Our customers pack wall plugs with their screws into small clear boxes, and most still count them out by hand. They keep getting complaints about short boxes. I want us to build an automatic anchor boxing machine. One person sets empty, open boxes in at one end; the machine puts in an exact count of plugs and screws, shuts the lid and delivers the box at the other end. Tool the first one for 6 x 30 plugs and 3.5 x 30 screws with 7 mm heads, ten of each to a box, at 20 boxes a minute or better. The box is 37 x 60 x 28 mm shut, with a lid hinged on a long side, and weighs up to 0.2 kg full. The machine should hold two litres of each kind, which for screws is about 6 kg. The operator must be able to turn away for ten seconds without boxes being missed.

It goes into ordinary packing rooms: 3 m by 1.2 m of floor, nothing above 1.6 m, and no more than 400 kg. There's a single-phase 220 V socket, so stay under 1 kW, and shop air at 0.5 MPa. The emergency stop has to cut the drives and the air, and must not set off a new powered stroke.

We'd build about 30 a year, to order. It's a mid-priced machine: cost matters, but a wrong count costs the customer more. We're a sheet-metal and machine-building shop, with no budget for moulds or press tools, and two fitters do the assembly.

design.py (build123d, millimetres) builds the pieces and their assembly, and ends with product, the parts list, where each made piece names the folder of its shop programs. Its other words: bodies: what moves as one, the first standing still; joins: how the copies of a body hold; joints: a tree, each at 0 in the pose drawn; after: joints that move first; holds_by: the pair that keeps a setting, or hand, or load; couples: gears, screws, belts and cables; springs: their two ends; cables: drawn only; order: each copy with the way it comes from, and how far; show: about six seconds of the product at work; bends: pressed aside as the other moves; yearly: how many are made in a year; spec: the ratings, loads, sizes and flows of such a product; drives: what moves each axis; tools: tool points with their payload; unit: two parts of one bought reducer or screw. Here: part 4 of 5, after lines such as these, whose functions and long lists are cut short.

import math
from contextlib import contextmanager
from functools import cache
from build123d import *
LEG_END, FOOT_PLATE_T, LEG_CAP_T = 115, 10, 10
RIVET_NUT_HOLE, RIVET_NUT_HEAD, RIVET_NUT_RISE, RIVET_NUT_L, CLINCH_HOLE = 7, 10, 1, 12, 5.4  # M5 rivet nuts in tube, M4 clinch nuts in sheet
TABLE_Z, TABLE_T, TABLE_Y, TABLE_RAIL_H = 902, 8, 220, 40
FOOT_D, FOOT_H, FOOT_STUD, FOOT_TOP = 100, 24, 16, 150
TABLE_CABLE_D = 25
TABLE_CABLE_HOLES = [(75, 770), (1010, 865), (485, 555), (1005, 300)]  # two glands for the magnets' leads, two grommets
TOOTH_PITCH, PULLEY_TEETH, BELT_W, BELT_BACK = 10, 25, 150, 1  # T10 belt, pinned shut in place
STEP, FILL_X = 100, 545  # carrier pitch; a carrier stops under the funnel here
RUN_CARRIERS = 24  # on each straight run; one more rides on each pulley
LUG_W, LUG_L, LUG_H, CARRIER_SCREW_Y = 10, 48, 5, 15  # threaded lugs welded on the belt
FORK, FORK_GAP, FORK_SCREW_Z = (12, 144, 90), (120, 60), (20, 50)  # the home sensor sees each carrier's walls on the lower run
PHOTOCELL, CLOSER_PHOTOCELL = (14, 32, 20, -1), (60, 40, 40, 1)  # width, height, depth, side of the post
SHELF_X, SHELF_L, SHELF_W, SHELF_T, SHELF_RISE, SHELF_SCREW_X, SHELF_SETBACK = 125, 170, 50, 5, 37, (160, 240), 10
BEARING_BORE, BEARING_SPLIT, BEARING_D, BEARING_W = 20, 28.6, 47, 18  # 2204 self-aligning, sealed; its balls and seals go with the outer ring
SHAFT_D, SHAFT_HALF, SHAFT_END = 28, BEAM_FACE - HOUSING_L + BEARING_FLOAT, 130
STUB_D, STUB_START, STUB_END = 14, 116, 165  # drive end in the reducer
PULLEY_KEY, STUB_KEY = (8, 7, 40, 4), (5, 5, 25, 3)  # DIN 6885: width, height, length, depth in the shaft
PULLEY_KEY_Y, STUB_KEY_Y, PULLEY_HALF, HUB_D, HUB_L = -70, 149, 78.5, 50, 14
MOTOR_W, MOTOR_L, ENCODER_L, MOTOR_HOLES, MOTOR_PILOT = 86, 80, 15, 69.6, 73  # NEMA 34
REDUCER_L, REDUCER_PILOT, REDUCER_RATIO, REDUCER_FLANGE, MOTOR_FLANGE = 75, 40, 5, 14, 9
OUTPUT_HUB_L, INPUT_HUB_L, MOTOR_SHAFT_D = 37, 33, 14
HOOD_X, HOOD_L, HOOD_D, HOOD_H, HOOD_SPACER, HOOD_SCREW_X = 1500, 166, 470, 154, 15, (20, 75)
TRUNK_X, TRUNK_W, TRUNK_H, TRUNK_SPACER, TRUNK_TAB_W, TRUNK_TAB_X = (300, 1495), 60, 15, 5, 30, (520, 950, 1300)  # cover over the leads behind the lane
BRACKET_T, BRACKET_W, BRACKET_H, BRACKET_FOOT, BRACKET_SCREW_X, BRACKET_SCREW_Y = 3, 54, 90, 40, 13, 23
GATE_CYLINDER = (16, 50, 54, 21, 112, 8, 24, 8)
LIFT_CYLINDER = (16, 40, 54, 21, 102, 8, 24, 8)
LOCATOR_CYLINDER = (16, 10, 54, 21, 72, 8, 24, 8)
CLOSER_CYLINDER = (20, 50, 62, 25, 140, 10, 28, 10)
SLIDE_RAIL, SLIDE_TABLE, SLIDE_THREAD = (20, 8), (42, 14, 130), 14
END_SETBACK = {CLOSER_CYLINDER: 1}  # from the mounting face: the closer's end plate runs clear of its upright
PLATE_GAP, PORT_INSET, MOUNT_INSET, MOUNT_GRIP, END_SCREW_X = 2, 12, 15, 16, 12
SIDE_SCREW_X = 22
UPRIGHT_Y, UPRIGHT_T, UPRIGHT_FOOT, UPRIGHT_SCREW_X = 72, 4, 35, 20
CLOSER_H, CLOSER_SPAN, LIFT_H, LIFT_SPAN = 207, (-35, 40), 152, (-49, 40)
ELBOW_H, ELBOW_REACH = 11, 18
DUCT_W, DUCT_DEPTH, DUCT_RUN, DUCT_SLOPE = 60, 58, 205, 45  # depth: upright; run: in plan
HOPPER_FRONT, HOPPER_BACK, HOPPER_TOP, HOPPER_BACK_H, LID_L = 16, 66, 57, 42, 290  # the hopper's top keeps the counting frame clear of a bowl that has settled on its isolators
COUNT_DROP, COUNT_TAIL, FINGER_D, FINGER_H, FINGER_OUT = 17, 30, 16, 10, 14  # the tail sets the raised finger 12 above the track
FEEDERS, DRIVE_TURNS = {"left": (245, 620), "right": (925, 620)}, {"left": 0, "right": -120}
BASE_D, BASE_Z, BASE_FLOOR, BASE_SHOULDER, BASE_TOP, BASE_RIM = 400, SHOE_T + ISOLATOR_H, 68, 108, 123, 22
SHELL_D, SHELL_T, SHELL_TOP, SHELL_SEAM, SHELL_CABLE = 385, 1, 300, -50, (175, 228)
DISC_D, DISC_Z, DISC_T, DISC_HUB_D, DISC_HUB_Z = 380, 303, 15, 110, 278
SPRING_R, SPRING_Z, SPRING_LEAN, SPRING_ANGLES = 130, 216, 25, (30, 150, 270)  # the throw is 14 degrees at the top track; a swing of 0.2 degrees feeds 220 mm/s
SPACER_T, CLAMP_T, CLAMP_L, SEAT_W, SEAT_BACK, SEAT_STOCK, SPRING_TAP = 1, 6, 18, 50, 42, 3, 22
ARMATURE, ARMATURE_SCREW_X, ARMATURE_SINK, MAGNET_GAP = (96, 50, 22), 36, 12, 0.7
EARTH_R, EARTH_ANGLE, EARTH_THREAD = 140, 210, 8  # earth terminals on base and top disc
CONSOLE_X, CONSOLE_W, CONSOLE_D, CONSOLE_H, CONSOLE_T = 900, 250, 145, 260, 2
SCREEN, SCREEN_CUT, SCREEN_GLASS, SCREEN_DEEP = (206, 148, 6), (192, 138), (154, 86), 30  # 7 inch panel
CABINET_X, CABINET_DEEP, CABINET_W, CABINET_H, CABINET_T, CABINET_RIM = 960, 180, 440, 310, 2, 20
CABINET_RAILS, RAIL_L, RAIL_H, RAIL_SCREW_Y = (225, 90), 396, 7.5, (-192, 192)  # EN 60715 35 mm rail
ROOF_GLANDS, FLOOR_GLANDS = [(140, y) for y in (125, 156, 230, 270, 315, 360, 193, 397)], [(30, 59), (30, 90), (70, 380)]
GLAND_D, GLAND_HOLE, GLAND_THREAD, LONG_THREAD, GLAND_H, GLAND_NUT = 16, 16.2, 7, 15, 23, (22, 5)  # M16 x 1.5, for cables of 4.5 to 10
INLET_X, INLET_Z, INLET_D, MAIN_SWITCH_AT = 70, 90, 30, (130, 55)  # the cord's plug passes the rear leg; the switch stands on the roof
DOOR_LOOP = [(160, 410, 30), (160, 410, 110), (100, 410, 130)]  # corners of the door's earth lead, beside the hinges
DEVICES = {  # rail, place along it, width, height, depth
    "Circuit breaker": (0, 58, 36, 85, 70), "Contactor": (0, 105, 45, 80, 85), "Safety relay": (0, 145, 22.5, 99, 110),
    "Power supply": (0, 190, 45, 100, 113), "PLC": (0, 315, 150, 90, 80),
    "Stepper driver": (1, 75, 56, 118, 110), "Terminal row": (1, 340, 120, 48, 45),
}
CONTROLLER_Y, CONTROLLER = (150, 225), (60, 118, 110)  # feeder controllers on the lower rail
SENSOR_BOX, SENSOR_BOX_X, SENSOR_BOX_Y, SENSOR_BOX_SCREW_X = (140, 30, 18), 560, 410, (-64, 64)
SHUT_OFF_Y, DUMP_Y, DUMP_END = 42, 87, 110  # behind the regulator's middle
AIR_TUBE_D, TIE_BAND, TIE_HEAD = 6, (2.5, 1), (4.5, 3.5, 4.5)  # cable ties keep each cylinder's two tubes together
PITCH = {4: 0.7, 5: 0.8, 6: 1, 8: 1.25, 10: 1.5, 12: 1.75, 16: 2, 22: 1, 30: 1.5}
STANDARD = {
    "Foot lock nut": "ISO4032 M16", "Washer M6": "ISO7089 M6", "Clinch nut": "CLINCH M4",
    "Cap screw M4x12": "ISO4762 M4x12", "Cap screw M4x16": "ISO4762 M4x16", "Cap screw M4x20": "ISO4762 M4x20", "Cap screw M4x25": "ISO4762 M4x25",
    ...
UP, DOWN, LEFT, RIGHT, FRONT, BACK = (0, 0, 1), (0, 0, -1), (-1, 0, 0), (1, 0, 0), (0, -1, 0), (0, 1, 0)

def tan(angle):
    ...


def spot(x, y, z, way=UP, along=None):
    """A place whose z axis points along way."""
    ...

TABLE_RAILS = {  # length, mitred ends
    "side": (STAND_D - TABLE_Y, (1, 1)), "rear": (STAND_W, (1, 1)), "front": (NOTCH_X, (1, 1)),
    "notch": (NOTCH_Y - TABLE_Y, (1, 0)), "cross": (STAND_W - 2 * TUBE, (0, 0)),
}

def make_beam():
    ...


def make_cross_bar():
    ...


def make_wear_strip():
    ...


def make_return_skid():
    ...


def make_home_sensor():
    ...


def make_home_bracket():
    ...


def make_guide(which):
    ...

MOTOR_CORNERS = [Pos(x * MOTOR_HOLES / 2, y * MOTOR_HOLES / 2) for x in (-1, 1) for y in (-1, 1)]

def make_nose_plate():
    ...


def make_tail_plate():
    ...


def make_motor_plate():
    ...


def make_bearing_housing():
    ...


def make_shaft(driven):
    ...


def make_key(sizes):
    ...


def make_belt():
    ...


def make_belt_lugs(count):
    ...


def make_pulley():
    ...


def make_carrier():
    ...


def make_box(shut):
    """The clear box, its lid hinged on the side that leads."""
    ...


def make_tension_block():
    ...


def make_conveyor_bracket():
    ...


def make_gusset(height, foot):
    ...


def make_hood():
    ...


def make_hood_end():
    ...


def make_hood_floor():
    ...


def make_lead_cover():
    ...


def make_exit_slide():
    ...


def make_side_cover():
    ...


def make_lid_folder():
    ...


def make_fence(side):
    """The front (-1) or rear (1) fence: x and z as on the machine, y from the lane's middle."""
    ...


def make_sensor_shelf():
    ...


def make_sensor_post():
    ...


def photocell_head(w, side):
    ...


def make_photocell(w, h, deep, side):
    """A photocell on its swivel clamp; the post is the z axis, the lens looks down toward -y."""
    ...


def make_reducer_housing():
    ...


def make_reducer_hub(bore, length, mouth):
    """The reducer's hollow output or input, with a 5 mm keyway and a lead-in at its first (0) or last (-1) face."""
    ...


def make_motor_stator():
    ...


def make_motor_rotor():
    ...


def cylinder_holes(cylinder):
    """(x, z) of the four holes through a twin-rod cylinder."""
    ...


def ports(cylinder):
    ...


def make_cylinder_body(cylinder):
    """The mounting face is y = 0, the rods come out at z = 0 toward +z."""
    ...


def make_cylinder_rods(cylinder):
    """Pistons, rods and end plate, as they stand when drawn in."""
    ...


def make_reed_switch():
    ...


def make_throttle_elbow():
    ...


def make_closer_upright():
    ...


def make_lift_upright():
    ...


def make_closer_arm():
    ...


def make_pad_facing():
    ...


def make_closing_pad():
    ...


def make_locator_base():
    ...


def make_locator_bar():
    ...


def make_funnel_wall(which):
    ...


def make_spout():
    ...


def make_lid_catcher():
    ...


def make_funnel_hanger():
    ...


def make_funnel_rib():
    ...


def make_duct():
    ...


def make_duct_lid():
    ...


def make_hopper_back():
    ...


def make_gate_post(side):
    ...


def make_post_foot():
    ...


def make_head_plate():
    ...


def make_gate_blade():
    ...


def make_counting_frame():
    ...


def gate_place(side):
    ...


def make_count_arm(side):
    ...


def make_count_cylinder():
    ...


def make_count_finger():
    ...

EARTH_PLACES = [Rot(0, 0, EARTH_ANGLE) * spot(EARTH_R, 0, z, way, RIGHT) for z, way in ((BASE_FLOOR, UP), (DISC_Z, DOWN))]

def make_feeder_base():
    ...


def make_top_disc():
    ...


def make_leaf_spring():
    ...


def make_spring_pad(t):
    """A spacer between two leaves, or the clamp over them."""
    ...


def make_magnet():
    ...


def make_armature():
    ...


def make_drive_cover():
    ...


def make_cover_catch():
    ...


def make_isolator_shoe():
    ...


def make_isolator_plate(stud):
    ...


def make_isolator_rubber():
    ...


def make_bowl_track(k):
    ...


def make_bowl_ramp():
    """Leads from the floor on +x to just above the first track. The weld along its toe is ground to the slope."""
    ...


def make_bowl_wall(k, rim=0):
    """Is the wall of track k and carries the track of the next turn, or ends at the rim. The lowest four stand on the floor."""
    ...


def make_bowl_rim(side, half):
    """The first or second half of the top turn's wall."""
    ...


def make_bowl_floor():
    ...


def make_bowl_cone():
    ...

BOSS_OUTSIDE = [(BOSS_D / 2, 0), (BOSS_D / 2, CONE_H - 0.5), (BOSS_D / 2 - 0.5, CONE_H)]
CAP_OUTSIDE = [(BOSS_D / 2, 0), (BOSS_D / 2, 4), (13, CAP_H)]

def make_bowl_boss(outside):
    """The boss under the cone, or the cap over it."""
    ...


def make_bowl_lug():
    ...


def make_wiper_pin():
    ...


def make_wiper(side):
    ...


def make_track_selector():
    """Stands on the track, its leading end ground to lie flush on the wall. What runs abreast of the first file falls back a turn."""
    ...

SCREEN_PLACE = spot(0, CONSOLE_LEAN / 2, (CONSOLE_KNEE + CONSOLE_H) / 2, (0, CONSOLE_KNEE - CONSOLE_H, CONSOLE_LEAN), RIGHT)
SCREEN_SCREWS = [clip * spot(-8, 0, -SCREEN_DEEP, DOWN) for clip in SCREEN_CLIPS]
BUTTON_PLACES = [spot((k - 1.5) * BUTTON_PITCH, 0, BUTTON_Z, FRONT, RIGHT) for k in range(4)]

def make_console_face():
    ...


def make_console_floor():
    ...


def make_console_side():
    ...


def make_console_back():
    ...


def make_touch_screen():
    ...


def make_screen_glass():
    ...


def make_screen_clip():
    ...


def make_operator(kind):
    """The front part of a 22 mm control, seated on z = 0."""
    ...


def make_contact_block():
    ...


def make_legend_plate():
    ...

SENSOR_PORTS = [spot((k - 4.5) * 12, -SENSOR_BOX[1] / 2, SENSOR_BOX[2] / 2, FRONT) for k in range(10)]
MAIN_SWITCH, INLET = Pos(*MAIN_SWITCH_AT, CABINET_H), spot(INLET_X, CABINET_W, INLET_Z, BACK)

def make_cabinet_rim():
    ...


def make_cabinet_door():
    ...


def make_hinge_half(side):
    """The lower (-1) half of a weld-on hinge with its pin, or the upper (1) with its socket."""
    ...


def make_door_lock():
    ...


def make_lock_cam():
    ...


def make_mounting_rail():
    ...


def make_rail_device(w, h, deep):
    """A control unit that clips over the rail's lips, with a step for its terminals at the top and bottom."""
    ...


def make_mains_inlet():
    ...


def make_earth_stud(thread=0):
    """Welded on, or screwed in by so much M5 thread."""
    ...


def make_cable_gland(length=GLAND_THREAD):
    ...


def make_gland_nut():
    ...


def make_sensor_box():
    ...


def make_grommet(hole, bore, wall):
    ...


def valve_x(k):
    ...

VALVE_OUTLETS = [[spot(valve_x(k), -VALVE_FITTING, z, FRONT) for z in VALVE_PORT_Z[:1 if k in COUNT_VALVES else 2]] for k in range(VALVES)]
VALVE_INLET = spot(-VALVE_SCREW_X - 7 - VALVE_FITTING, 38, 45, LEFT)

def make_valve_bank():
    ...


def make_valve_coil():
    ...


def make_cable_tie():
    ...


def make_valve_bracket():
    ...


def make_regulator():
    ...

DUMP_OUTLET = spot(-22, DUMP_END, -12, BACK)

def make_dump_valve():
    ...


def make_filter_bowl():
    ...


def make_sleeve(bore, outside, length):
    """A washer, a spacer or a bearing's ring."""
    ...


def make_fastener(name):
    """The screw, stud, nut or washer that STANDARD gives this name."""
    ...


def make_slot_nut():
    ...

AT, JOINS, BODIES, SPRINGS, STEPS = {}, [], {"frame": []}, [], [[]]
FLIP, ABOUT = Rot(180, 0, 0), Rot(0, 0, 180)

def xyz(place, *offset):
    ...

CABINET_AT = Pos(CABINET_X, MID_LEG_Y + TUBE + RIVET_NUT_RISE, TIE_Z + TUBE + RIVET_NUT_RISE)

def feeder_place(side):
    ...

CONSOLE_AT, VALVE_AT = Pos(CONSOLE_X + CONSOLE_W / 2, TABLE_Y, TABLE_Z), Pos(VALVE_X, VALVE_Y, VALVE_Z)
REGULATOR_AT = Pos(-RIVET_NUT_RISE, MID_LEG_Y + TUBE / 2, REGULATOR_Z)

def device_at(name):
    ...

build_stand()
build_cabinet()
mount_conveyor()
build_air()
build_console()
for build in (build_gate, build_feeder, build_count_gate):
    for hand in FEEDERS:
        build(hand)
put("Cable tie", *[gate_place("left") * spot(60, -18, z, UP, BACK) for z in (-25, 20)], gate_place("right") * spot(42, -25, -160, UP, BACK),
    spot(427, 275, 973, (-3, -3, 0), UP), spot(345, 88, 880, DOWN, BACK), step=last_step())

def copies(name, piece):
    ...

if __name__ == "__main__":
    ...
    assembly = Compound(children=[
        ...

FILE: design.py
        *copies("Cabinet rim", make_cabinet_rim()),  # Cabinet rim
        *copies("Mains inlet", make_mains_inlet()),  # Mains inlet
        *copies("Inlet ring nut", make_sleeve(INLET_D, 38, 5)),  # Inlet ring nut
        *copies("Cable gland", make_cable_gland()),  # Cable gland
        *copies("Gland nut", make_gland_nut()),  # Gland nut
        *copies("Mounting rail", make_mounting_rail()),  # Mounting rail
        *copies("Circuit breaker", make_rail_device(*DEVICES["Circuit breaker"][2:])),  # Circuit breaker
        *copies("Contactor", make_rail_device(*DEVICES["Contactor"][2:])),  # Contactor
        *copies("Safety relay", make_rail_device(*DEVICES["Safety relay"][2:])),  # Safety relay
        *copies("Power supply", make_rail_device(*DEVICES["Power supply"][2:])),  # Power supply
        *copies("PLC", make_rail_device(*DEVICES["PLC"][2:])),  # PLC
        *copies("Stepper driver", make_rail_device(*DEVICES["Stepper driver"][2:])),  # Stepper driver
        *copies("Feeder controller", make_rail_device(*CONTROLLER)),  # Feeder controller
        *copies("Terminal row", make_rail_device(*DEVICES["Terminal row"][2:])),  # Terminal row
        *copies("Cabinet door", make_cabinet_door()),  # Cabinet door
        *copies("Hinge pin", make_hinge_half(-1)),  # Hinge pin
        *copies("Hinge socket", make_hinge_half(1)),  # Hinge socket
        *copies("Door lock", make_door_lock()),  # Door lock
        *copies("Lock cam", make_lock_cam()),  # Lock cam
        *copies("Yellow legend", make_legend_plate()),  # Yellow legend
        *copies("Main switch", make_operator("isolator")),  # Main switch
        *copies("Main switch contacts", make_contact_block()),  # Main switch contacts
        *copies("Conveyor bracket", make_conveyor_bracket()),  # Conveyor bracket
        *copies("Bracket gusset", make_gusset(BRACKET_H, BRACKET_FOOT)),  # Bracket gusset
        *copies("Beam", make_beam()),  # Beam
        *copies("Cross bar", make_cross_bar()),  # Cross bar
        *copies("Wear strip", make_wear_strip()),  # Wear strip
        *copies("Slot nut", make_slot_nut()),  # Slot nut
        *copies("Nose shaft", make_shaft(False)),  # Nose shaft
        *copies("Pulley key", make_key(PULLEY_KEY)),  # Pulley key
        *copies("Pulley", make_pulley()),  # Pulley
        *copies("Bearing housing", make_bearing_housing()),  # Bearing housing
        *copies("Bearing outer ring", make_sleeve(BEARING_SPLIT + 0.1, BEARING_D, BEARING_W)),  # Bearing outer ring
        *copies("Bearing inner ring", make_sleeve(BEARING_BORE, BEARING_SPLIT, BEARING_W)),  # Bearing inner ring
        *copies("Nose plate", make_nose_plate()),  # Nose plate
        *copies("Tension block", make_tension_block()),  # Tension block
        *copies("Tail shaft", make_shaft(True)),  # Tail shaft
        *copies("Stub key", make_key(STUB_KEY)),  # Stub key
        *copies("Tail plate", make_tail_plate()),  # Tail plate
        *copies("Motor plate", make_motor_plate()),  # Motor plate
        *copies("Reducer housing", make_reducer_housing()),  # Reducer housing
        *copies("Reducer output", make_reducer_hub(STUB_D, OUTPUT_HUB_L, 0)),  # Reducer output
        *copies("Reducer input", make_reducer_hub(MOTOR_SHAFT_D, INPUT_HUB_L, -1)),  # Reducer input
        *copies("Motor stator", make_motor_stator()),  # Motor stator
        *copies("Motor rotor", make_motor_rotor()),  # Motor rotor
        *copies("Belt", make_belt()),  # Belt
        *copies("Belt lug row", make_belt_lugs(RUN_CARRIERS)),  # Belt lug row
        *copies("Belt lug", make_belt_lugs(1)),  # Belt lug
        *copies("Carrier", make_carrier()),  # Carrier
        *copies("Return skid", make_return_skid()),  # Return skid
        *copies("Home bracket", make_home_bracket()),  # Home bracket
        *copies("Home sensor", make_home_sensor()),  # Home sensor
        *copies("Guide left", make_guide("left")),  # Guide left
        *copies("Guide right", make_guide("right")),  # Guide right
        *copies("Guide rear", make_guide("rear")),  # Guide rear
        *copies("Exit slide", make_exit_slide()),  # Exit slide
        *copies("Hood spacer", make_sleeve(5.3, 10, HOOD_SPACER)),  # Hood spacer
        *copies("End hood", make_hood()),  # End hood
        *copies("Hood floor", make_hood_floor()),  # Hood floor
        *copies("Hood end", make_hood_end()),  # Hood end
        *copies("Open box", make_box(False)),  # Open box
        *copies("Shut box", make_box(True)),  # Shut box
        *copies("Side cover", make_side_cover()),  # Side cover
        *copies("Lid folder", make_lid_folder()),  # Lid folder
        *copies("Front fence", make_fence(-1)),  # Front fence
        *copies("Rear fence", make_fence(1)),  # Rear fence
        *copies("Cover spacer", make_sleeve(6.3, 18, TRUNK_SPACER)),  # Cover spacer
        *copies("Lead cover", make_lead_cover()),  # Lead cover
        *copies("Sensor post", make_sensor_post()),  # Sensor post
        *copies("Shelf spacer", make_sleeve(6.3, 12, SHELF_RISE)),  # Shelf spacer
        *copies("Sensor shelf", make_sensor_shelf()),  # Sensor shelf
        *copies("Closer photocell", make_photocell(*CLOSER_PHOTOCELL)),  # Closer photocell
        *copies("Photocell", make_photocell(*PHOTOCELL)),  # Photocell
        *copies("Closer upright", make_closer_upright()),  # Closer upright
        *copies("Closer gusset", make_gusset(CLOSER_H, UPRIGHT_FOOT)),  # Closer gusset
        *copies("Closer cylinder", make_cylinder_body(CLOSER_CYLINDER)),  # Closer cylinder
        *copies("Closer rods", make_cylinder_rods(CLOSER_CYLINDER)),  # Closer rods
        *copies("Throttle elbow", make_throttle_elbow()),  # Throttle elbow
        *copies("Reed switch", make_reed_switch()),  # Reed switch
        *copies("Closing pad", make_closing_pad()),  # Closing pad
        *copies("Pad facing", make_pad_facing()),  # Pad facing
        *copies("Closer arm", make_closer_arm()),  # Closer arm
        *copies("Locator base", make_locator_base()),  # Locator base
        *copies("Locator cylinder", make_cylinder_body(LOCATOR_CYLINDER)),  # Locator cylinder
        *copies("Locator rods", make_cylinder_rods(LOCATOR_CYLINDER)),  # Locator rods
        *copies("Locator bar", make_locator_bar()),  # Locator bar
        *copies("Lift upright", make_lift_upright()),  # Lift upright
        *copies("Lift gusset", make_gusset(LIFT_H, UPRIGHT_FOOT)),  # Lift gusset
        *copies("Lift cylinder", make_cylinder_body(LIFT_CYLINDER)),  # Lift cylinder
        *copies("Lift rods", make_cylinder_rods(LIFT_CYLINDER)),  # Lift rods
        *copies("Spout", make_spout()),  # Spout
        *copies("Lid catcher", make_lid_catcher()),  # Lid catcher
        *copies("Funnel front", make_funnel_wall("front")),  # Funnel front
        *copies("Funnel right", make_funnel_wall("right")),  # Funnel right
        *copies("Funnel back", make_funnel_wall("back")),  # Funnel back
        *copies("Funnel left", make_funnel_wall("left")),  # Funnel left
        *copies("Funnel rib", make_funnel_rib()),  # Funnel rib
        *copies("Funnel hanger", make_funnel_hanger()),  # Funnel hanger
        *copies("Valve bracket", make_valve_bracket()),  # Valve bracket
        *copies("Valve bank", make_valve_bank()),  # Valve bank
        *copies("Valve coil", make_valve_coil()),  # Valve coil
        *copies("Regulator", make_regulator()),  # Regulator
        *copies("Filter bowl", make_filter_bowl()),  # Filter bowl
        *copies("Dump valve", make_dump_valve()),  # Dump valve
        *copies("Sensor box", make_sensor_box()),  # Sensor box
        *copies("Cable tie", make_cable_tie()),  # Cable tie
        *copies("Table grommet", make_grommet(TABLE_CABLE_D, 21, TABLE_T)),  # Table grommet
        *copies("Table gland", make_cable_gland(LONG_THREAD)),  # Table gland
        *copies("Console face", make_console_face()),  # Console face
        *copies("Console floor", make_console_floor()),  # Console floor
        *copies("Console side", make_console_side()),  # Console side
        *copies("Touch screen", make_touch_screen()),  # Touch screen
        *copies("Screen glass", make_screen_glass()),  # Screen glass
        *copies("Screen clip", make_screen_clip()),  # Screen clip
        *copies("Selector switch", make_operator("selector")),  # Selector switch
        *copies("Selector switch contacts", make_contact_block()),  # Selector switch contacts
        *copies("Black legend", make_legend_plate()),  # Black legend
        *copies("Stop mushroom", make_operator("mushroom")),  # Stop mushroom
        *copies("Stop mushroom contacts", make_contact_block()),  # Stop mushroom contacts
        *copies("Start button", make_operator("flush")),  # Start button
        *copies("Start button contacts", make_contact_block()),  # Start button contacts
        *copies("Red legend", make_legend_plate()),  # Red legend
        *copies("Halt button", make_operator("flush")),  # Halt button
        *copies("Halt button contacts", make_contact_block()),  # Halt button contacts
        *copies("Console grommet", make_grommet(TABLE_CABLE_D, 21, TABLE_T + CONSOLE_T)),  # Console grommet
        *copies("Console back", make_console_back()),  # Console back
        *copies("Gate post left", make_gate_post("left")),  # Gate post left
        *copies("Post foot", make_post_foot()),  # Post foot
        *copies("Head plate", make_head_plate()),  # Head plate
        *copies("Gate cylinder", make_cylinder_body(GATE_CYLINDER)),  # Gate cylinder
        *copies("Gate rods", make_cylinder_rods(GATE_CYLINDER)),  # Gate rods
        *copies("Gate blade", make_gate_blade()),  # Gate blade
        *copies("Duct", make_duct()),  # Duct
        *copies("Duct lid", make_duct_lid()),  # Duct lid
        *copies("Hopper back", make_hopper_back()),  # Hopper back
        *copies("Counting frame", make_counting_frame()),  # Counting frame
        *copies("Gate post right", make_gate_post("right")),  # Gate post right
        *copies("Feeder base", make_feeder_base()),  # Feeder base
        *copies("Isolator stud plate", make_isolator_plate(True)),  # Isolator stud plate
        *copies("Isolator rubber", make_isolator_rubber()),  # Isolator rubber
        *copies("Isolator bush plate", make_isolator_plate(False)),  # Isolator bush plate
        *copies("Isolator shoe", make_isolator_shoe()),  # Isolator shoe
        *copies("Earth terminal", make_earth_stud(EARTH_THREAD)),  # Earth terminal
        *copies("Magnet", make_magnet()),  # Magnet
        *copies("Leaf spring", make_leaf_spring()),  # Leaf spring
        *copies("Spring spacer", make_spring_pad(SPACER_T)),  # Spring spacer
        *copies("Top disc", make_top_disc()),  # Top disc
        *copies("Armature", make_armature()),  # Armature
        *copies("Spring clamp", make_spring_pad(CLAMP_T)),  # Spring clamp
        *copies("Drive cover", make_drive_cover()),  # Drive cover
        *copies("Cover catch", make_cover_catch()),  # Cover catch
        *copies("Gland boss", make_gland_nut()),  # Gland boss
        *copies("Bowl floor", make_bowl_floor()),  # Bowl floor
        *copies("Bowl boss", make_bowl_boss(BOSS_OUTSIDE)),  # Bowl boss
        *copies("Bowl cone", make_bowl_cone()),  # Bowl cone
        *copies("Bowl wall 1", make_bowl_wall(-2)),  # Bowl wall 1
        *copies("Bowl wall 2", make_bowl_wall(-1)),  # Bowl wall 2
        *copies("Bowl ramp", make_bowl_ramp()),  # Bowl ramp
        *copies("Bowl track 1", make_bowl_track(0)),  # Bowl track 1
        *copies("Bowl wall 3", make_bowl_wall(0)),  # Bowl wall 3
        *copies("Bowl track 2", make_bowl_track(1)),  # Bowl track 2
        *copies("Bowl wall 4", make_bowl_wall(1)),  # Bowl wall 4
        *copies("Bowl track 3", make_bowl_track(2)),  # Bowl track 3
        *copies("Bowl wall 5", make_bowl_wall(2)),  # Bowl wall 5
        *copies("Bowl track 4", make_bowl_track(3)),  # Bowl track 4
        *copies("Bowl wall 6", make_bowl_wall(3)),  # Bowl wall 6
        *copies("Bowl track 5", make_bowl_track(4)),  # Bowl track 5
        *copies("Bowl rim left 1", make_bowl_rim("left", 1)),  # Bowl rim left 1
        *copies("Bowl track 6", make_bowl_track(5)),  # Bowl track 6
        *copies("Bowl rim left 2", make_bowl_rim("left", 2)),  # Bowl rim left 2
        *copies("Track selector", make_track_selector()),  # Track selector
        *copies("Bowl lug", make_bowl_lug()),  # Bowl lug
        *copies("Wiper", make_wiper("left")),  # Wiper
        *copies("Deep wiper", make_wiper("right")),  # Deep wiper
        *copies("Wiper pin", make_wiper_pin()),  # Wiper pin
        *copies("Bowl cap", make_bowl_boss(CAP_OUTSIDE)),  # Bowl cap
        *copies("Bowl wall 7", make_bowl_wall(4)),  # Bowl wall 7
        *copies("Bowl rim right 1", make_bowl_rim("right", 1)),  # Bowl rim right 1
        *copies("Bowl track 7", make_bowl_track(6)),  # Bowl track 7
        *copies("Bowl rim right 2", make_bowl_rim("right", 2)),  # Bowl rim right 2
        *copies("Count cylinder", make_count_cylinder()),  # Count cylinder
        *copies("Count finger", make_count_finger()),  # Count finger
        *copies("Count arm left", make_count_arm("left")),  # Count arm left
        *copies("Count arm right", make_count_arm("right")),  # Count arm right
        *copies("Foot lock nut", make_fastener("Foot lock nut")),  # Foot lock nut
        *copies("Clinch nut", make_fastener("Clinch nut")),  # Clinch nut
        *copies("Button screw M5x16", make_fastener("Button screw M5x16")),  # Button screw M5x16
        *copies("Button screw M4x6", make_fastener("Button screw M4x6")),  # Button screw M4x6
        *copies("Button screw M4x8", make_fastener("Button screw M4x8")),  # Button screw M4x8
        *copies("Cap screw M6x12", make_fastener("Cap screw M6x12")),  # Cap screw M6x12
        *copies("Beam screw", make_fastener("Beam screw")),  # Beam screw
        *copies("Strip screw with thread lock", make_fastener("Strip screw with thread lock")),  # Strip screw with thread lock
        *copies("Set screw with thread lock", make_fastener("Set screw with thread lock")),  # Set screw with thread lock
        *copies("Housing screw", make_fastener("Housing screw")),  # Housing screw
        *copies("Washer M6", make_fastener("Washer M6")),  # Washer M6
        *copies("Cap screw M6x25", make_fastener("Cap screw M6x25")),  # Cap screw M6x25
        *copies("Jack screw", make_fastener("Jack screw")),  # Jack screw
        *copies("Jack lock nut", make_fastener("Jack lock nut")),  # Jack lock nut
        *copies("Cap screw M6x20", make_fastener("Cap screw M6x20")),  # Cap screw M6x20
        *copies("Carrier screw with thread lock", make_fastener("Carrier screw with thread lock")),  # Carrier screw with thread lock
        *copies("Button screw M6x12", make_fastener("Button screw M6x12")),  # Button screw M6x12
        *copies("Hood screw", make_fastener("Hood screw")),  # Hood screw
        *copies("Cap screw M6x16", make_fastener("Cap screw M6x16")),  # Cap screw M6x16
        *copies("Shelf screw", make_fastener("Shelf screw")),  # Shelf screw
        *copies("Cap screw M5x12", make_fastener("Cap screw M5x12")),  # Cap screw M5x12
        *copies("Cap screw M4x25", make_fastener("Cap screw M4x25")),  # Cap screw M4x25
        *copies("Cap screw M4x20", make_fastener("Cap screw M4x20")),  # Cap screw M4x20
        *copies("Cap screw M5x16", make_fastener("Cap screw M5x16")),  # Cap screw M5x16
        *copies("Cap screw M4x12", make_fastener("Cap screw M4x12")),  # Cap screw M4x12
        *copies("Locator bar screw", make_fastener("Locator bar screw")),  # Locator bar screw
        *copies("Hanger screw with thread lock", make_fastener("Hanger screw with thread lock")),  # Hanger screw with thread lock
        *copies("Valve bracket bolt", make_fastener("Valve bracket bolt")),  # Valve bracket bolt
        *copies("Sensor box screw", make_fastener("Sensor box screw")),  # Sensor box screw
        *copies("Console bolt", make_fastener("Console bolt")),  # Console bolt
        *copies("Blade screw with thread lock", make_fastener("Blade screw with thread lock")),  # Blade screw with thread lock
        *copies("Cap screw M4x16", make_fastener("Cap screw M4x16")),  # Cap screw M4x16
        *copies("Post bolt", make_fastener("Post bolt")),  # Post bolt
        *copies("Shoe screw", make_fastener("Shoe screw")),  # Shoe screw
        *copies("Magnet stud", make_fastener("Magnet stud")),  # Magnet stud
        *copies("Magnet nut", make_fastener("Magnet nut")),  # Magnet nut
        *copies("Armature screw with thread lock", make_fastener("Armature screw with thread lock")),  # Armature screw with thread lock
        *copies("Spring bolt", make_fastener("Spring bolt")),  # Spring bolt
        *copies("Cover screw with thread lock", make_fastener("Cover screw with thread lock")),  # Cover screw with thread lock
        *copies("Shoe bolt", make_fastener("Shoe bolt")),  # Shoe bolt
        *copies("Bowl bolt", make_fastener("Bowl bolt")),  # Bowl bolt
        *copies("Lug screw with thread lock", make_fastener("Lug screw with thread lock")),  # Lug screw with thread lock
        *copies("Count cylinder nut", make_fastener("Count cylinder nut")),  # Count cylinder nut
    ])


# ======== The product
STEEL, SHEET_STEEL, STAINLESS, ALUMINIUM, PROFILE, ACETAL = "mild steel S235", "steel DC01", "stainless steel 304", "aluminium 6061-T6", "aluminium 6063-T6", "acetal (POM)"
FRAME_PAINT, CONSOLE_PAINT, YELLOW_ZINC, SILVER, BLACK = "#d3d5c6 paint", "#e6e6e2 paint", "yellow zinc steel", "aluminium", "black plastic"
BELT_UNIT, REDUCER_UNIT = "PU timing belt 150 T10/5000, steel cords, pin joint for 1,500 N, with 50 welded threaded lugs", "planetary reducer 5:1, NEMA 34, hollow output 14, 50 N m"
MOTOR_UNIT, MAGNET_UNIT = "closed-loop stepper motor NEMA 34, 4.5 N m, 48 V 6 A, with encoder", "electromagnetic vibration actuator 220 V 1 A"
FOOT_UNIT, ISOLATOR_UNIT = "swivel levelling foot M16, pad 100", "rubber isolator 40 x 30, M8 stud and bush"
COUNT_UNIT, SCREEN_UNIT = "single-acting miniature air cylinder 12 x 15 with stop finger", "7 inch touch panel 24 V 8 W"
VALVE_UNIT = "manifold of five 5/2 and two 3/2 solenoid valves 24 V 3 W, with silencers and a common lead"
REGULATOR_UNIT = "air service unit G1/4: filter regulator with gauge and bracket, lockable shut-off, soft-start dump valve 24 V 2 W"
BEARING_UNIT, HINGE_UNIT, LOCK_UNIT = "self-aligning ball bearing 2204-2RS, 20 x 47 x 18", "weld-on bullet hinge 10 x 40", "quarter-turn cam lock on a flange, cranked cam 35, with key"


def made(material, finish, *names):
    return {name: {"folder": name.lower().replace(" ", "_"), "material": material, "finish": finish} for name in names}


def bought(what, material, finish, grams=None, threads=(), **more):
    return {"bought": what, "material": material, "finish": finish, **({"grams": grams} if grams else {}), **({"threads": list(threads)} if threads else {}), **more}


def thread(d, length, place, male=False):
    """A thread of a bought part, from this place against its z axis."""
    return {"male": male, "d": d, "pitch": PITCH[d], "from": xyz(place, 0, 0, 0), "to": xyz(place, 0, 0, -length)}


def cylinder_pieces(name, cylinder):
    bore, stroke, _, t, _, _, _, end = cylinder
    table, setback = cylinder == CLOSER_CYLINDER, END_SETBACK.get(cylinder, 0)
    unit = f"twin-rod air cylinder {bore} x {stroke}{' with ball-guided slide table for 30 N m' * table}, double acting, with magnet"
    holes = [thread(5, 5, port) for port in ports(cylinder)] + [thread(4, SLIDE_THREAD, spot(x, 0, z, BACK)) for x, z in cylinder_holes(cylinder) if table]
    taps = [thread(4, end, Pos(x, -t / 2, PLATE_GAP + end)) for x in (-END_SCREW_X, END_SCREW_X)] + [thread(4, t - setback, spot(x, -setback, PLATE_GAP + end / 2, BACK)) for x in (-SIDE_SCREW_X, SIDE_SCREW_X)]
    return {f"{name} cylinder": bought(unit, ALUMINIUM, "#e4e5e6 paint", threads=holes), f"{name} rods": bought(unit, STAINLESS, "chrome", threads=taps)}


def control(name, unit, finish):
    return {name: bought(unit, "PA6", finish, threads=[thread(22, 20, Pos(), True)]), f"{name} contacts": bought(unit, "PA6", "dark grey plastic", 40, [thread(22, 19, Pos())])}


def lug_threads(count):
    return [thread(4, LUG_H, Pos(-k * STEP, y, LUG_H)) for k in range(count) for y in (-CARRIER_SCREW_Y, CARRIER_SCREW_Y)]


def named(*starts):
    return [name for name in AT if name.startswith(starts) and name not in STANDARD]


PIECES = {
    **made(STEEL, FRAME_PAINT, "Front leg", "Rear leg", "Leg cap", "Cross rail", "Side rail", "Rail pad", "Table top", *named("Low tie", "Middle leg"), *[f"Table {which} rail" for which in TABLE_RAILS]),
    **made(SHEET_STEEL, FRAME_PAINT, "Cabinet shell", "Cabinet floor", "Cabinet roof", "Cabinet rim", "Cabinet door"),
    **made(SHEET_STEEL, CONSOLE_PAINT, "Console face", "Console floor", "Console side", "Console back"),
    **made(PROFILE, "silver anodised aluminium", "Beam", "Cross bar", *named("Guide")),
    **made(ALUMINIUM, "#eeeeee paint", "Nose plate", "Tail plate", "Motor plate"),
    **made(ALUMINIUM, SILVER, "Bearing housing", "Closer arm", "Closing pad", "Locator base", "Locator bar"),
    **made(ALUMINIUM, "#1c1c1e paint", "Sensor shelf"),
    **made(ACETAL, "white plastic", "Wear strip", "Return skid"),
    **made("foam", "black rubber", "Pad facing"),
    **made("steel C45", "steel", "Nose shaft", "Tail shaft"),
    **made(STEEL, YELLOW_ZINC, "Tension block", "Isolator shoe"),
    **made(STEEL, "zinc steel", "Spring clamp"),
    **made("spring steel", "blackened steel", "Leaf spring", "Spring spacer"),
    **made("cast iron", "#161618 paint", "Feeder base"),
    **made("aluminium A356", "#161618 paint", "Top disc"),
    **made(STAINLESS, "stainless steel", "Carrier", "Conveyor bracket", "Bracket gusset", "Exit slide", "End hood", "Side cover", "Lid folder", "Closer upright", "Closer gusset", "Lift upright", "Lift gusset", "Spout",
           "Hopper back", "Post foot", "Head plate", "Gate blade", "Drive cover", "Wiper", "Deep wiper", "Wiper pin", "Track selector", "Valve bracket", *named("Funnel", "Duct", "Gate post", "Count arm", "Bowl")),
    **made(STAINLESS, "stainless steel", "Hood end", "Hood floor", "Front fence", "Rear fence", "Lead cover", "Lid catcher", "Home bracket"),
    "Foot plate": {**made(STEEL, FRAME_PAINT, "Foot plate")["Foot plate"], "threads": [thread(FOOT_STUD, FOOT_PLATE_T, Pos(0, 0, FOOT_PLATE_T))]},
    "Foot pad": bought(FOOT_UNIT, "PA6-GF30", BLACK),
    "Foot stud": bought(FOOT_UNIT, STEEL, "zinc steel", threads=[thread(FOOT_STUD, FOOT_TOP - FOOT_H - 13, Pos(0, 0, FOOT_TOP), True)]),
    "Slot nut": bought("sliding nut M6 for an 8 mm slot, 22 long", STEEL, "zinc steel", 13.8, [thread(6, 7.6, Pos(0, 0, 1.2))]),
    "Bearing outer ring": bought(BEARING_UNIT, "bearing steel 100Cr6", "steel", 105),
    "Bearing inner ring": bought(BEARING_UNIT, "bearing steel 100Cr6", "steel", 45),
    "Pulley key": bought("parallel key DIN 6885 A 8 x 7 x 40", "steel C45", "steel"),
    "Stub key": bought("parallel key DIN 6885 A 5 x 5 x 25", "steel C45", "steel"),
    "Pulley": bought("timing pulley T10, 25 teeth, for a belt 150 wide, bore 28 with keyway", ALUMINIUM, SILVER, threads=[thread(6, (HUB_D - SHAFT_D) / 2, spot(-HUB_D / 2, 0, -PULLEY_HALF - HUB_L / 2, LEFT))]),
    "Belt": bought(BELT_UNIT, "TPU", "#f0f0f0 plastic", 3400),
    "Belt lug row": bought(BELT_UNIT, "TPU", "#f0f0f0 plastic", threads=lug_threads(RUN_CARRIERS)),
    "Belt lug": bought(BELT_UNIT, "TPU", "#f0f0f0 plastic", threads=lug_threads(1)),
    "Reducer housing": bought(REDUCER_UNIT, ALUMINIUM, SILVER, 1900, [thread(6, REDUCER_FLANGE, Pos(0, 0, z) * hole) for z in (REDUCER_FLANGE, REDUCER_L) for hole in MOTOR_CORNERS]),
    "Reducer output": bought(REDUCER_UNIT, STEEL, "steel"),
    "Reducer input": bought(REDUCER_UNIT, STEEL, "steel"),
    "Motor stator": bought(MOTOR_UNIT, STEEL, "black paint", 1700),
    "Motor rotor": bought(MOTOR_UNIT, STEEL, "steel", 800),
    "Hood spacer": bought("aluminium spacer 5.3 x 10 x 15", ALUMINIUM, SILVER),
    "Shelf spacer": bought("aluminium spacer 6.3 x 12 x 37", ALUMINIUM, "black paint"),
    "Cover spacer": bought("aluminium spacer 6.3 x 18 x 5", ALUMINIUM, SILVER),
    "Home sensor": bought("fork light barrier 120 x 60, 24 V PNP", ALUMINIUM, "black paint", 190),
    "Sensor post": bought("sensor mounting rod 8 x 130 with M6 stud", STAINLESS, "stainless steel", threads=[thread(6, 14, Pos(), True)]),
    "Closer photocell": bought("laser photocell 24 V PNP in a housing, with rod clamp", "ABS", BLACK, 160, [thread(5, 8, spot(0, -12, 0, FRONT))]),
    "Photocell": bought("diffuse photocell 24 V PNP with rod clamp", "ABS", BLACK, 60, [thread(5, 8, spot(0, -12, 0, FRONT))]),
    "Open box": bought("clear hinged box 37 x 60 x 28, open", "PP", "clear", prop=True),
    "Shut box": bought("clear hinged box 37 x 60 x 28, shut", "PP", "clear", prop=True),
    **cylinder_pieces("Closer", CLOSER_CYLINDER), **cylinder_pieces("Locator", LOCATOR_CYLINDER), **cylinder_pieces("Lift", LIFT_CYLINDER), **cylinder_pieces("Gate", GATE_CYLINDER),
    "Throttle elbow": bought("push-in throttle elbow M5 for 6 mm tube", "PA6", BLACK, 9, [thread(5, 4, Pos(), True)]),
    "Reed switch": bought("cylinder reed switch 24 V with clamp screw", "PA6", BLACK, 3),
    "Count cylinder": bought(COUNT_UNIT, STAINLESS, "stainless steel", threads=[thread(12, COUNT_TAIL, Pos(0, 0, COUNT_TAIL), True)]),
    "Count finger": bought(COUNT_UNIT, STAINLESS, "blackened steel"),
    "Counting frame": bought("frame light curtain for counting, 57 x 50, 24 V PNP", ALUMINIUM, SILVER, 140),
    "Magnet": bought(MAGNET_UNIT, STEEL, "blackened steel", 4800),
    "Armature": bought(MAGNET_UNIT, STEEL, "blackened steel", 780),
    "Isolator stud plate": bought(ISOLATOR_UNIT, STEEL, "zinc steel", threads=[thread(8, 13, Pos(), True)]),
    "Isolator rubber": bought(ISOLATOR_UNIT, "rubber NR", "black rubber"),
    "Isolator bush plate": bought(ISOLATOR_UNIT, STEEL, "zinc steel", threads=[thread(8, 10, FLIP)]),
    "Cover catch": bought("weld-on toggle catch", STAINLESS, "stainless steel"),
    "Cable gland": bought("cable gland M16 x 1.5, cable 4.5 to 10 mm, nylon", "PA6", BLACK, threads=[{**thread(GLAND_D, GLAND_THREAD, Pos(), True), "pitch": 1.5}]),
    "Table gland": bought("cable gland M16 x 1.5 with a long thread of 15, cable 4.5 to 10 mm, nylon", "PA6", BLACK, threads=[{**thread(GLAND_D, LONG_THREAD, Pos(), True), "pitch": 1.5}]),
    "Gland nut": bought("lock nut M16 x 1.5, nylon", "PA6", BLACK, threads=[{**thread(GLAND_D, GLAND_NUT[1], Pos(0, 0, GLAND_NUT[1])), "pitch": 1.5}]),
    "Gland boss": bought("stainless nut M16 x 1.5, for welding on", STAINLESS, "stainless steel", threads=[{**thread(GLAND_D, GLAND_NUT[1], Pos(0, 0, GLAND_NUT[1])), "pitch": 1.5}]),
    "Rivet nut": bought("blind rivet nut M5, flat head, sheet 3-5.5, steel", STEEL, "zinc steel", threads=[thread(5, 5.5, Pos(0, 0, RIVET_NUT_RISE - RIVET_NUT_L + 5.5))], set=True),
    "Earth terminal": bought("screw-in earth terminal M5 with ring lugs, lock washer and nut", STEEL, "copper", threads=[thread(5, EARTH_THREAD, Pos(), True)]),
    "Table grommet": bought("rubber grommet for a 25 mm hole", "rubber EPDM", "black rubber"),
    "Console grommet": bought("rubber grommet for a 25 mm hole, wall 10", "rubber EPDM", "black rubber"),
    "Cable tie": bought("nylon cable tie 2.5 x 100", "PA6", "white plastic"),
    "Touch screen": bought(SCREEN_UNIT, "ABS", "#5d6064 plastic", 560, [thread(4, 8, place) for place in SCREEN_SCREWS]),
    "Screen glass": bought(SCREEN_UNIT, "glass", "#e8f4f6 plastic", 60),
    "Screen clip": bought("fixing bracket of the touch panel", "PA6", BLACK),
    **control("Selector switch", "22 mm selector switch, 2 positions, 24 V", BLACK),
    **control("Main switch", "padlockable rotary main switch for a 22 mm hole, 2 poles, 230 V 16 A", "#c8242b plastic"),
    **control("Stop mushroom", "22 mm latching emergency stop, 2 NC, 24 V", "#e0404a plastic"),
    **control("Start button", "22 mm flush push button, green, 1 NO, 24 V", "#1e9c5a plastic"),
    **control("Halt button", "22 mm flush push button, red, 1 NC, 24 V", "#f06a70 plastic"),
    "Yellow legend": bought("legend plate for a 22 mm operator, yellow", "ABS", "#eee25a plastic"),
    "Black legend": bought("legend plate for a 22 mm operator, black", "ABS", BLACK),
    "Red legend": bought("legend plate for a 22 mm operator, red", "ABS", "#c8343c plastic"),
    "Mains inlet": bought("mains inlet, 3-pole power plug with earth, 220 V 16 A, M30", "PA6", BLACK, threads=[thread(INLET_D, 22, Pos(), True)]),
    "Inlet ring nut": bought("ring nut M30 x 1.5, plastic", "PA6", BLACK, threads=[thread(INLET_D, 5, Pos(0, 0, 5))]),
    "Earth stud": bought("weld-on earth stud M6 with ring lugs, lock washer and nut", STEEL, "copper"),
    "Hinge pin": bought(HINGE_UNIT, STEEL, FRAME_PAINT),
    "Hinge socket": bought(HINGE_UNIT, STEEL, FRAME_PAINT),
    "Door lock": bought(LOCK_UNIT, "zinc", "chrome"),
    "Lock cam": bought(LOCK_UNIT, STEEL, "zinc steel"),
    "Sensor box": bought("passive sensor distribution box, ten M8 sockets, 24 V", "PA6", BLACK, 150),
    "Mounting rail": bought("mounting rail EN 60715 35 x 7.5", STEEL, "zinc steel"),
    "Circuit breaker": bought("circuit breaker 2 pole C10, 230 V, with rail clip", "PA6", "light grey plastic", 220),
    "Contactor": bought("contactor 9 A, coil 24 V, with rail clip", "PA6", "dark grey plastic", 480),
    "Safety relay": bought("emergency stop relay 24 V, two channels, with rail clip", "PA6", "yellow plastic", 190),
    "Power supply": bought("power supply 230 V to 24 V 5 A, with rail clip", ALUMINIUM, SILVER, 600),
    "PLC": bought("PLC 24 V, 24 inputs, 16 transistor outputs, pulse output, with rail clip", "ABS", "light grey plastic", 600),
    "Stepper driver": bought("closed-loop stepper driver 230 V in, 48 V 8 A out, with rail clip", ALUMINIUM, "black paint", 1000),
    "Terminal row": bought("row of 23 terminals 2.5 mm2 with earth terminals, with rail clip", "PA6", "grey plastic", 250),
    "Feeder controller": bought("bowl feeder controller 230 V 5 A, 40 to 120 Hz, set over RS-485, with rail clip", ALUMINIUM, "dark grey paint", 600),
    "Valve bank": bought(VALVE_UNIT, ALUMINIUM, SILVER, 1100),
    "Valve coil": bought(VALVE_UNIT, "PA6", "#1e1416 plastic", 60),
    "Regulator": bought(REGULATOR_UNIT, ALUMINIUM, "#4a8fc8 paint", 220),
    "Filter bowl": bought(REGULATOR_UNIT, "PC", "clear", 30),
    "Dump valve": bought(REGULATOR_UNIT, ALUMINIUM, SILVER, 420),

    **{name: {"bought": norm, **({"finish": "blackened steel"} if name == "Beam screw" else {})} for name, norm in STANDARD.items()},
}


def route(d, finish, *corners, bend=70):
    """A cable or tube along straight legs; the two corners of a leg share it for their bends."""
    points = [Vector(corner) for corner in corners]
    legs = [b - a for a, b in zip(points, points[1:])]
    sharp = [0, *[tan(a.get_angle(b) / 2) + 1e-6 for a, b in zip(legs, legs[1:])], 0]
    through = [(points[0], legs[0])]
    for k in range(1, len(legs)):
        cut = min(bend, *[legs[leg].length * sharp[k] / (sharp[leg] + sharp[leg + 1]) for leg in (k - 1, k)])
        through += [(points[k] - legs[k - 1].normalized() * cut, legs[k - 1]), (points[k] + legs[k].normalized() * cut, legs[k])]
    through.append((points[-1], legs[-1]))
    through = [stop for k, stop in enumerate(through) if k == 0 or (stop[0] - through[k - 1][0]).length > 1]
    return {"d": d, "finish": finish, "through": [["frame", [round(v, 2) for v in at], [round(v, 4) for v in way.normalized()]] for at, way in through]}


def leaving(place, lead):
    """The first two corners of what comes out of this place along its z axis."""
    return [xyz(place, 0, 0, 0), xyz(place, 0, 0, lead)]


def entering(place, lead):
    return leaving(place, lead)[::-1]


def elbow(k, lead=45):
    return entering(AT["Throttle elbow"][k] * spot(ELBOW_REACH, 0, ELBOW_H, RIGHT), lead)


def tied(port, *ties, lead=25):
    """The corners that lead the tube of a valve's first or second port straight through these ties."""
    side = (0.5 - port) * AIR_TUBE_D
    return [xyz(AT["Cable tie"][k], side, 0, z) for k, z in [(ties[0], -lead), *[(k, 0) for k in ties], (ties[-1], lead)]]


def air_tube(valve, port, lead, *corners, d=AIR_TUBE_D):
    return route(d, "#1550c8 plastic", *leaving(VALVE_AT * VALVE_OUTLETS[valve][port], lead), *corners)


def sensor_lead(port, *corners, finish="black rubber"):
    return route(4, finish, *leaving(AT["Sensor box"][0] * SENSOR_PORTS[port] * Pos(0, 0, 8), 28), *corners)


def reed(k):
    return entering(AT["Reed switch"][k] * spot(0, -2, -18, FRONT), 18)


def photocell(place, sizes=PHOTOCELL):
    return entering(place * photocell_head(sizes[0], sizes[3]) * spot(0, sizes[2] / 2, 0, BACK), 22)


def at_gate(side, *points):
    return [xyz(gate_place(side), *point) for point in points]


def terminal(name, end, y=0):
    """A terminal on the upper (1) or lower (-1) step of a unit in the cabinet; a number names a feeder controller."""
    place, (_, h, deep) = (device_at(name), DEVICES[name][2:]) if name in DEVICES else (AT["Feeder controller"][name], CONTROLLER)
    return place * spot(0.7 * deep, y, end * (h / 2 - 6), RIGHT)


def forward(place, x):
    """From a terminal straight out to a depth in the cabinet."""
    at = xyz(place, 0, 0, 0)
    return [at, (CABINET_X + x, at[1], at[2])]


def wire(start, end, x, finish="dark grey rubber"):
    return route(4, finish, *forward(start, x), *forward(end, x)[::-1], bend=18)


def from_roof(start, gland, rise):
    return [*forward(start, ROOF_GLANDS[gland][0]), *[xyz(CABINET_AT, *ROOF_GLANDS[gland], CABINET_H + z) for z in (-GLAND_THREAD, GLAND_H, rise)]]


def from_floor(gland, drop):
    return [xyz(CABINET_AT, *FLOOR_GLANDS[gland], z) for z in (CABINET_RAILS[1] - DEVICES["Stepper driver"][3] / 2, -GLAND_H, -drop)]


def contact(k, x, y):
    return CONSOLE_AT * BUTTON_PLACES[k] * spot(x, y, -CONSOLE_T - 45, DOWN)


def main_switch(end, lead):
    return entering(AT["Main switch contacts"][0] * spot(0, end * 19, -30, (0, end, 0)), lead)


def through_table(hole, below, above, dx=0, dy=0):
    return [(TABLE_CABLE_HOLES[hole][0] + dx, TABLE_CABLE_HOLES[hole][1] + dy, TABLE_Z + z) for z in (-below, -TABLE_T / 2, above)]


def feeder_lead(k, side, swing, *corners):
    angle, z = SHELL_CABLE
    inside = [xyz(feeder_place(side) * Rot(0, 0, angle), r, 0, z) for r in (SHELL_D / 2 + 60, SHELL_D / 2 + GLAND_NUT[1] + GLAND_H, ARMATURE[0] / 2)]
    table = [(*TABLE_CABLE_HOLES[k], TABLE_Z + z) for z in (-100, -LONG_THREAD, GLAND_H, 60)]
    return route(10, "black rubber", *corners, *table, xyz(feeder_place(side) * Rot(0, 0, angle + swing), SHELL_D / 2 + 54, 0, 130), *inside)


def feeder_earth(side):
    """From the magnet lead's earth core to the base, which stands on rubber, and a braid from there to the top disc."""
    feeder = feeder_place(side)
    base, disc = [feeder * place for place in EARTH_PLACES]
    braid = route(4, EARTH, *leaving(base * Pos(0, 0, 16), 45), xyz(base, 0, 30, (DISC_Z - BASE_FLOOR) / 2), *entering(disc * Pos(0, 0, 16), 45))
    braid["through"][-1][0] = f"{side} bowl"
    return [route(4, EARTH, *leaving(feeder * spot(-ARMATURE[0] / 2, -15, 205, LEFT), 36), *entering(base * spot(-5, 0, 6, LEFT), 40)), braid]


def door_earth():
    """With a loop of slack for the door's swing."""
    loop = [xyz(CABINET_AT, *corner) for corner in DOOR_LOOP]
    lead = route(4, EARTH, *leaving(CABINET_STUD * spot(0, 5, 6, BACK), 40), *loop, *entering(DOOR_EARTH * Pos(0, 0, 16), 50))
    lead["through"][-1][0] = "door"
    return lead


def count_port(k):
    return entering(AT["Count cylinder"][k] * spot(16, 0, -5, RIGHT), 30)


EARTH, (STAND_EARTH, CABINET_STUD, DOOR_EARTH) = "green and yellow plastic", AT["Earth stud"]

# Supply rails. 220 V, 4 A: mains inlet, main switch, breaker, then the 24 V supply and, through the contactor, the stepper driver and both feeder controllers.
#   24 V, 5 A from the supply: PLC, touch screen, safety relay and sensors and valves; the dump valve's share goes through the safety relay. Air, 0.5 MPa: regulator, shut-off, dump valve, valve bank.
# Motor: stepper driver, 6 A, by the 4 x 1.5 pale lead; its encoder by the thinner one. Magnets: a feeder controller each, 1 A, by the black 3 x 1.5 leads.
# Valves: PLC outputs by the valve lead, counting frames and reed switches: sensor box, then its trunk to the PLC inputs. Home sensor: its own lead to the PLC,
#   which finds a carrier with it after each start or stop. The PLC sets both feeder controllers from the touch screen, and slows a bowl to a creep for the last piece of a count.
# Stop mushroom: both channels to the safety relay by the button lead; the relay drops the contactor and the dump valve, which vents every cylinder.
#   The bank's valves stay as they are, so the stop starts no stroke. The other buttons share that lead to the PLC.
# Earth: inlet to the cabinet's stud, and on to door and terminals; from the terminals to the stand, and by each magnet's lead to its feeder's base and top disc.
# Air runs only through tubes and bought units: shop air into the regulator's front port, the main tube to the bank, a tube to each cylinder port, silencers out.
# A lead of several cores, such as live with neutral or 24 V with 0 V, is drawn as one cable
CABLES = [
    air_tube(0, 0, 30, *at_gate("left", (46, 0, -130), (62, -2, 0), (54, 0, 130)), *count_port(0), d=4),
    air_tube(1, 0, 55, *at_gate("left", (42, -10, -140)), *tied(0, 0, 1, lead=18), *elbow(6, 26)),
    air_tube(1, 1, 62, *at_gate("left", (44, -20, -150)), *tied(1, 0, 1), *at_gate("left", (50, -36, 110)), *elbow(7, 40)),
    air_tube(2, 0, 70, *tied(0, 3, lead=40), (338, 175, 985), *elbow(3)),
    air_tube(2, 1, 70, *tied(1, 3, lead=40), (330, 170, 960), *elbow(2, 60)),
    air_tube(3, 0, 80, (458, 296, 964), (345, 150, 960), *tied(0, 4, lead=40), *elbow(0, 50)),
    air_tube(3, 1, 80, (456, 296, 956), (338, 135, 950), *tied(1, 4), *elbow(1, 60)),
    air_tube(4, 0, 90, (464, 290, 966), (338, 130, 942), (340, 70, 850), (425, 60, 825), (480, 60, 892), *elbow(4, 24)),
    air_tube(4, 1, 90, (462, 290, 956), (328, 135, 932), (420, 60, 928), (515, 20, 915), *elbow(5, 60)),
    air_tube(5, 0, 36, (615, 350, 935), (735, 325, 930), *tied(0, 2), *elbow(8, 90)),
    air_tube(5, 1, 30, (608, 345, 926), (742, 320, 922), *tied(1, 2), *at_gate("right", (40, -36, 90)), *elbow(9, 40)),
    air_tube(6, 0, 24, (615, 325, 975), (730, 335, 940), *at_gate("right", (46, -14, -180), (48, -6, 120)), *count_port(1), d=4),
    route(8, "black plastic", *leaving(REGULATOR_AT * DUMP_OUTLET, 45), (120, 575, 790), *through_table(2, 110, 50, -4), *entering(VALVE_AT * VALVE_INLET, 48)),
    sensor_lead(0, (440, 290, 925), (345, 165, 935), *reed(1)),
    sensor_lead(1, (490, 315, 912), (440, 305, 830), (330, 315, 790), *photocell(AT["Closer photocell"][0], CLOSER_PHOTOCELL)),
    sensor_lead(2, (470, 280, 900), (420, 120, 820), *reed(0)),
    sensor_lead(3, (470, 345, 950), *at_gate("left", (-20, -75, -200), (-55, -50, -100), (-55, 40, 20)), *entering(gate_place("left") * spot(-DUCT_W / 2 - 6.5, 40, HOPPER_TOP + 7, LEFT), 20), finish="white rubber"),
    sensor_lead(4, (500, 345, 1000), *at_gate("left", (42, -45, -110), (42, -45, 60)), *reed(3)),
    sensor_lead(5, (555, 315, 915), *photocell(AT["Photocell"][0])),
    sensor_lead(6, (600, 290, 900), (640, 150, 790), (632, 25, 785), *reed(2)),
    sensor_lead(7, (620, 305, 915), (660, 305, 830), (700, 365, 790), (720, 365, 715), (780, 320, 718), (1170, 320, 718), (1223, 365, 715), (1223, 365, 800), *photocell(AT["Photocell"][1])),
    sensor_lead(8, (630, 345, 1000), *at_gate("right", (-48, -55, -110), (-44, -50, 60)), *reed(4)),
    sensor_lead(9, (635, 370, 950), *at_gate("right", (-60, -10, -150), (-55, 40, 20)), *entering(gate_place("right") * spot(-DUCT_W / 2 - 6.5, 40, HOPPER_TOP + 7, LEFT), 20), finish="white rubber"),
    route(7, "black rubber", *from_roof(terminal("PLC", 1, -45), 3, 200), (1000, 400, 790), *through_table(3, 110, 40, -5), *entering(CONSOLE_AT * SCREEN_PLACE * spot(-25, 0, -SCREEN_DEEP, DOWN), 52)),
    route(6, "black rubber", *from_roof(terminal("Safety relay", 1, 9), 1, 190), (1012, 400, 780), *through_table(3, 120, 30, 5), *entering(contact(1, 0, 14), 45)),
    *[route(3, "#27408b plastic", *leaving(contact(k, 8, y), 18), *entering(contact(k + 1, -8, y), 18)) for k in range(3) for y in (-12, 0)],
    route(8, "#1550c8 plastic", *from_roof(terminal("PLC", 1), 4, 170), (800, 570, 770), *through_table(2, 120, 150, 5, 4), *entering(VALVE_AT * spot(valve_x(0) - 9, 14, 95, LEFT), 50)),
    route(6, "black rubber", *from_roof(terminal("PLC", 1, 45), 5, 190), (800, 560, 790), *through_table(2, 100, 40, 3, -6), (520, 490, 935), *entering(AT["Sensor box"][0] * spot(0, SENSOR_BOX[1] / 2 + 8, SENSOR_BOX[2] / 2, BACK), 35)),
    route(5, "black rubber", *from_roof(terminal("PLC", 1, 68), 7, 90), (1040, 700, 660), (994, 440, 630), *entering(AT["Home sensor"][0] * spot(-FORK[0] / 2, FORK[1] / 2 + 8, 10, BACK), 70)),
    route(5, "black rubber", *from_roof(terminal("Safety relay", -1), 6, 250), (800, 600, 825), (80, 600, 825), *entering(REGULATOR_AT * spot(-22, DUMP_Y + 13, 30, BACK), 60), bend=35),
    feeder_lead(0, "left", -8, *from_roof(terminal(0, 1, -25), 0, 220), (700, 700, 805)),
    feeder_lead(1, "right", 5, *from_roof(terminal(1, 1, 5), 2, 235)),
    route(9, "#c9d2c2 plastic", *from_floor(1, 66), (925, 480, 180), (1075, 430, 105), (1205, 360, 190), (1215, 340, 600),
          *entering(AT["Motor stator"][0] * spot(MOTOR_W / 2, 0, 55, RIGHT), 160), bend=110),
    route(6, "#c9d2c2 plastic", *from_floor(0, 55), (985, 410, 225), (1075, 370, 300), (1080, 330, 500), (1230, 380, 510),
          *entering(AT["Motor stator"][0] * spot(30, 0, MOTOR_L + 8, RIGHT), 160)),
    route(7, "dark grey rubber", *leaving(CABINET_AT * INLET * spot(0, -4, -22, DOWN), 90), xyz(CABINET_AT, 150, 270, 130), xyz(CABINET_AT, 160, 105, 150), *main_switch(1, 32)),
    route(4, EARTH, *leaving(CABINET_AT * INLET * spot(0, 8, -22, DOWN), 40), *entering(CABINET_STUD * Pos(0, 0, 16), 35)),
    route(4, EARTH, *forward(terminal("Terminal row", -1, -40), 70), *entering(CABINET_STUD * spot(-5, 0, 6, LEFT), 30)),
    door_earth(),
    route(5, EARTH, *forward(terminal("Terminal row", -1, 40), FLOOR_GLANDS[-1][0]), *[xyz(CABINET_AT, *FLOOR_GLANDS[-1], z) for z in (GLAND_THREAD, -GLAND_H, -55)], *entering(STAND_EARTH * spot(-5, 0, 6, LEFT), 34)),
    *[lead for side in FEEDERS for lead in feeder_earth(side)],
    wire(terminal("Power supply", -1, 14), terminal("Terminal row", 1, -40), 140, "#27408b plastic"),
    wire(terminal("Terminal row", 1, 20), terminal("PLC", -1, 45), 110, "#27408b plastic"),
    route(4, "dark grey rubber", *forward(terminal("Circuit breaker", 1), 85), xyz(CABINET_AT, 90, 14, 268), *main_switch(-1, 22)),
    wire(terminal("Circuit breaker", -1, -8), terminal("Contactor", 1, -10), 110),
    wire(terminal("Circuit breaker", -1, 8), terminal("Power supply", -1), 130),
    *[wire(terminal("Contactor", -1, y), terminal(unit, 1, 15), 126) for y, unit in ((-14, "Stepper driver"), (0, 0), (14, 1))],
    wire(terminal("Power supply", 1, 10), terminal("PLC", 1, -65), 128, "#27408b plastic"),
    wire(terminal("Power supply", 1, -10), terminal("Safety relay", -1, 5), 126, "#27408b plastic"),
    wire(terminal("Safety relay", 1, -5), terminal("Contactor", 1, 5), 126, "#27408b plastic"),
    wire(terminal("Safety relay", -1, -5), terminal("PLC", -1, -60), 156, "#27408b plastic"),
    *[wire(terminal("PLC", -1, y), terminal(unit, -1), 162, "#27408b plastic") for y, unit in ((-40, "Stepper driver"), (-20, 0), (0, 1))],
]

BOWL_SWING, PULLEY_TURN = 0.3, 360 / (TOOTH_PITCH * PULLEY_TEETH)  # degrees each way; degrees for each mm of belt
BOWL_LEAD = round(2 * math.pi * SPRING_R * tan(SPRING_LEAN))  # the leaning leaves lift the bowl as it twists
AIR, MAGNET_PULL, SETTLE = 0.5, 570, 3  # MPa; N; mm that the belt jogs each way to lay a batch flat in its box
BOWL_TORQUE = round(MAGNET_PULL * BOWL_LEAD / 2000 / math.pi)


def slide(name, place, axis, low, high):
    return {"name": name, "type": "slide", "on": "frame", "moves": name, "at": xyz(place, 0, 0, 0), "axis": axis, "range": [low, high]}


def air_drive(joint, fixed, moving, bore, pistons, speed, spring=0):
    force = pistons * math.pi * bore**2 / 4 * AIR - spring
    return {"joint": joint, "by": [fixed, moving], "rated": round(0.7 * force), "peak": round(force), "speed": speed}


product = {
    "name": "Automatic anchor boxing machine",
    "yearly": 30,
    "pieces": PIECES,
    "bodies": BODIES,
    "joins": JOINS,
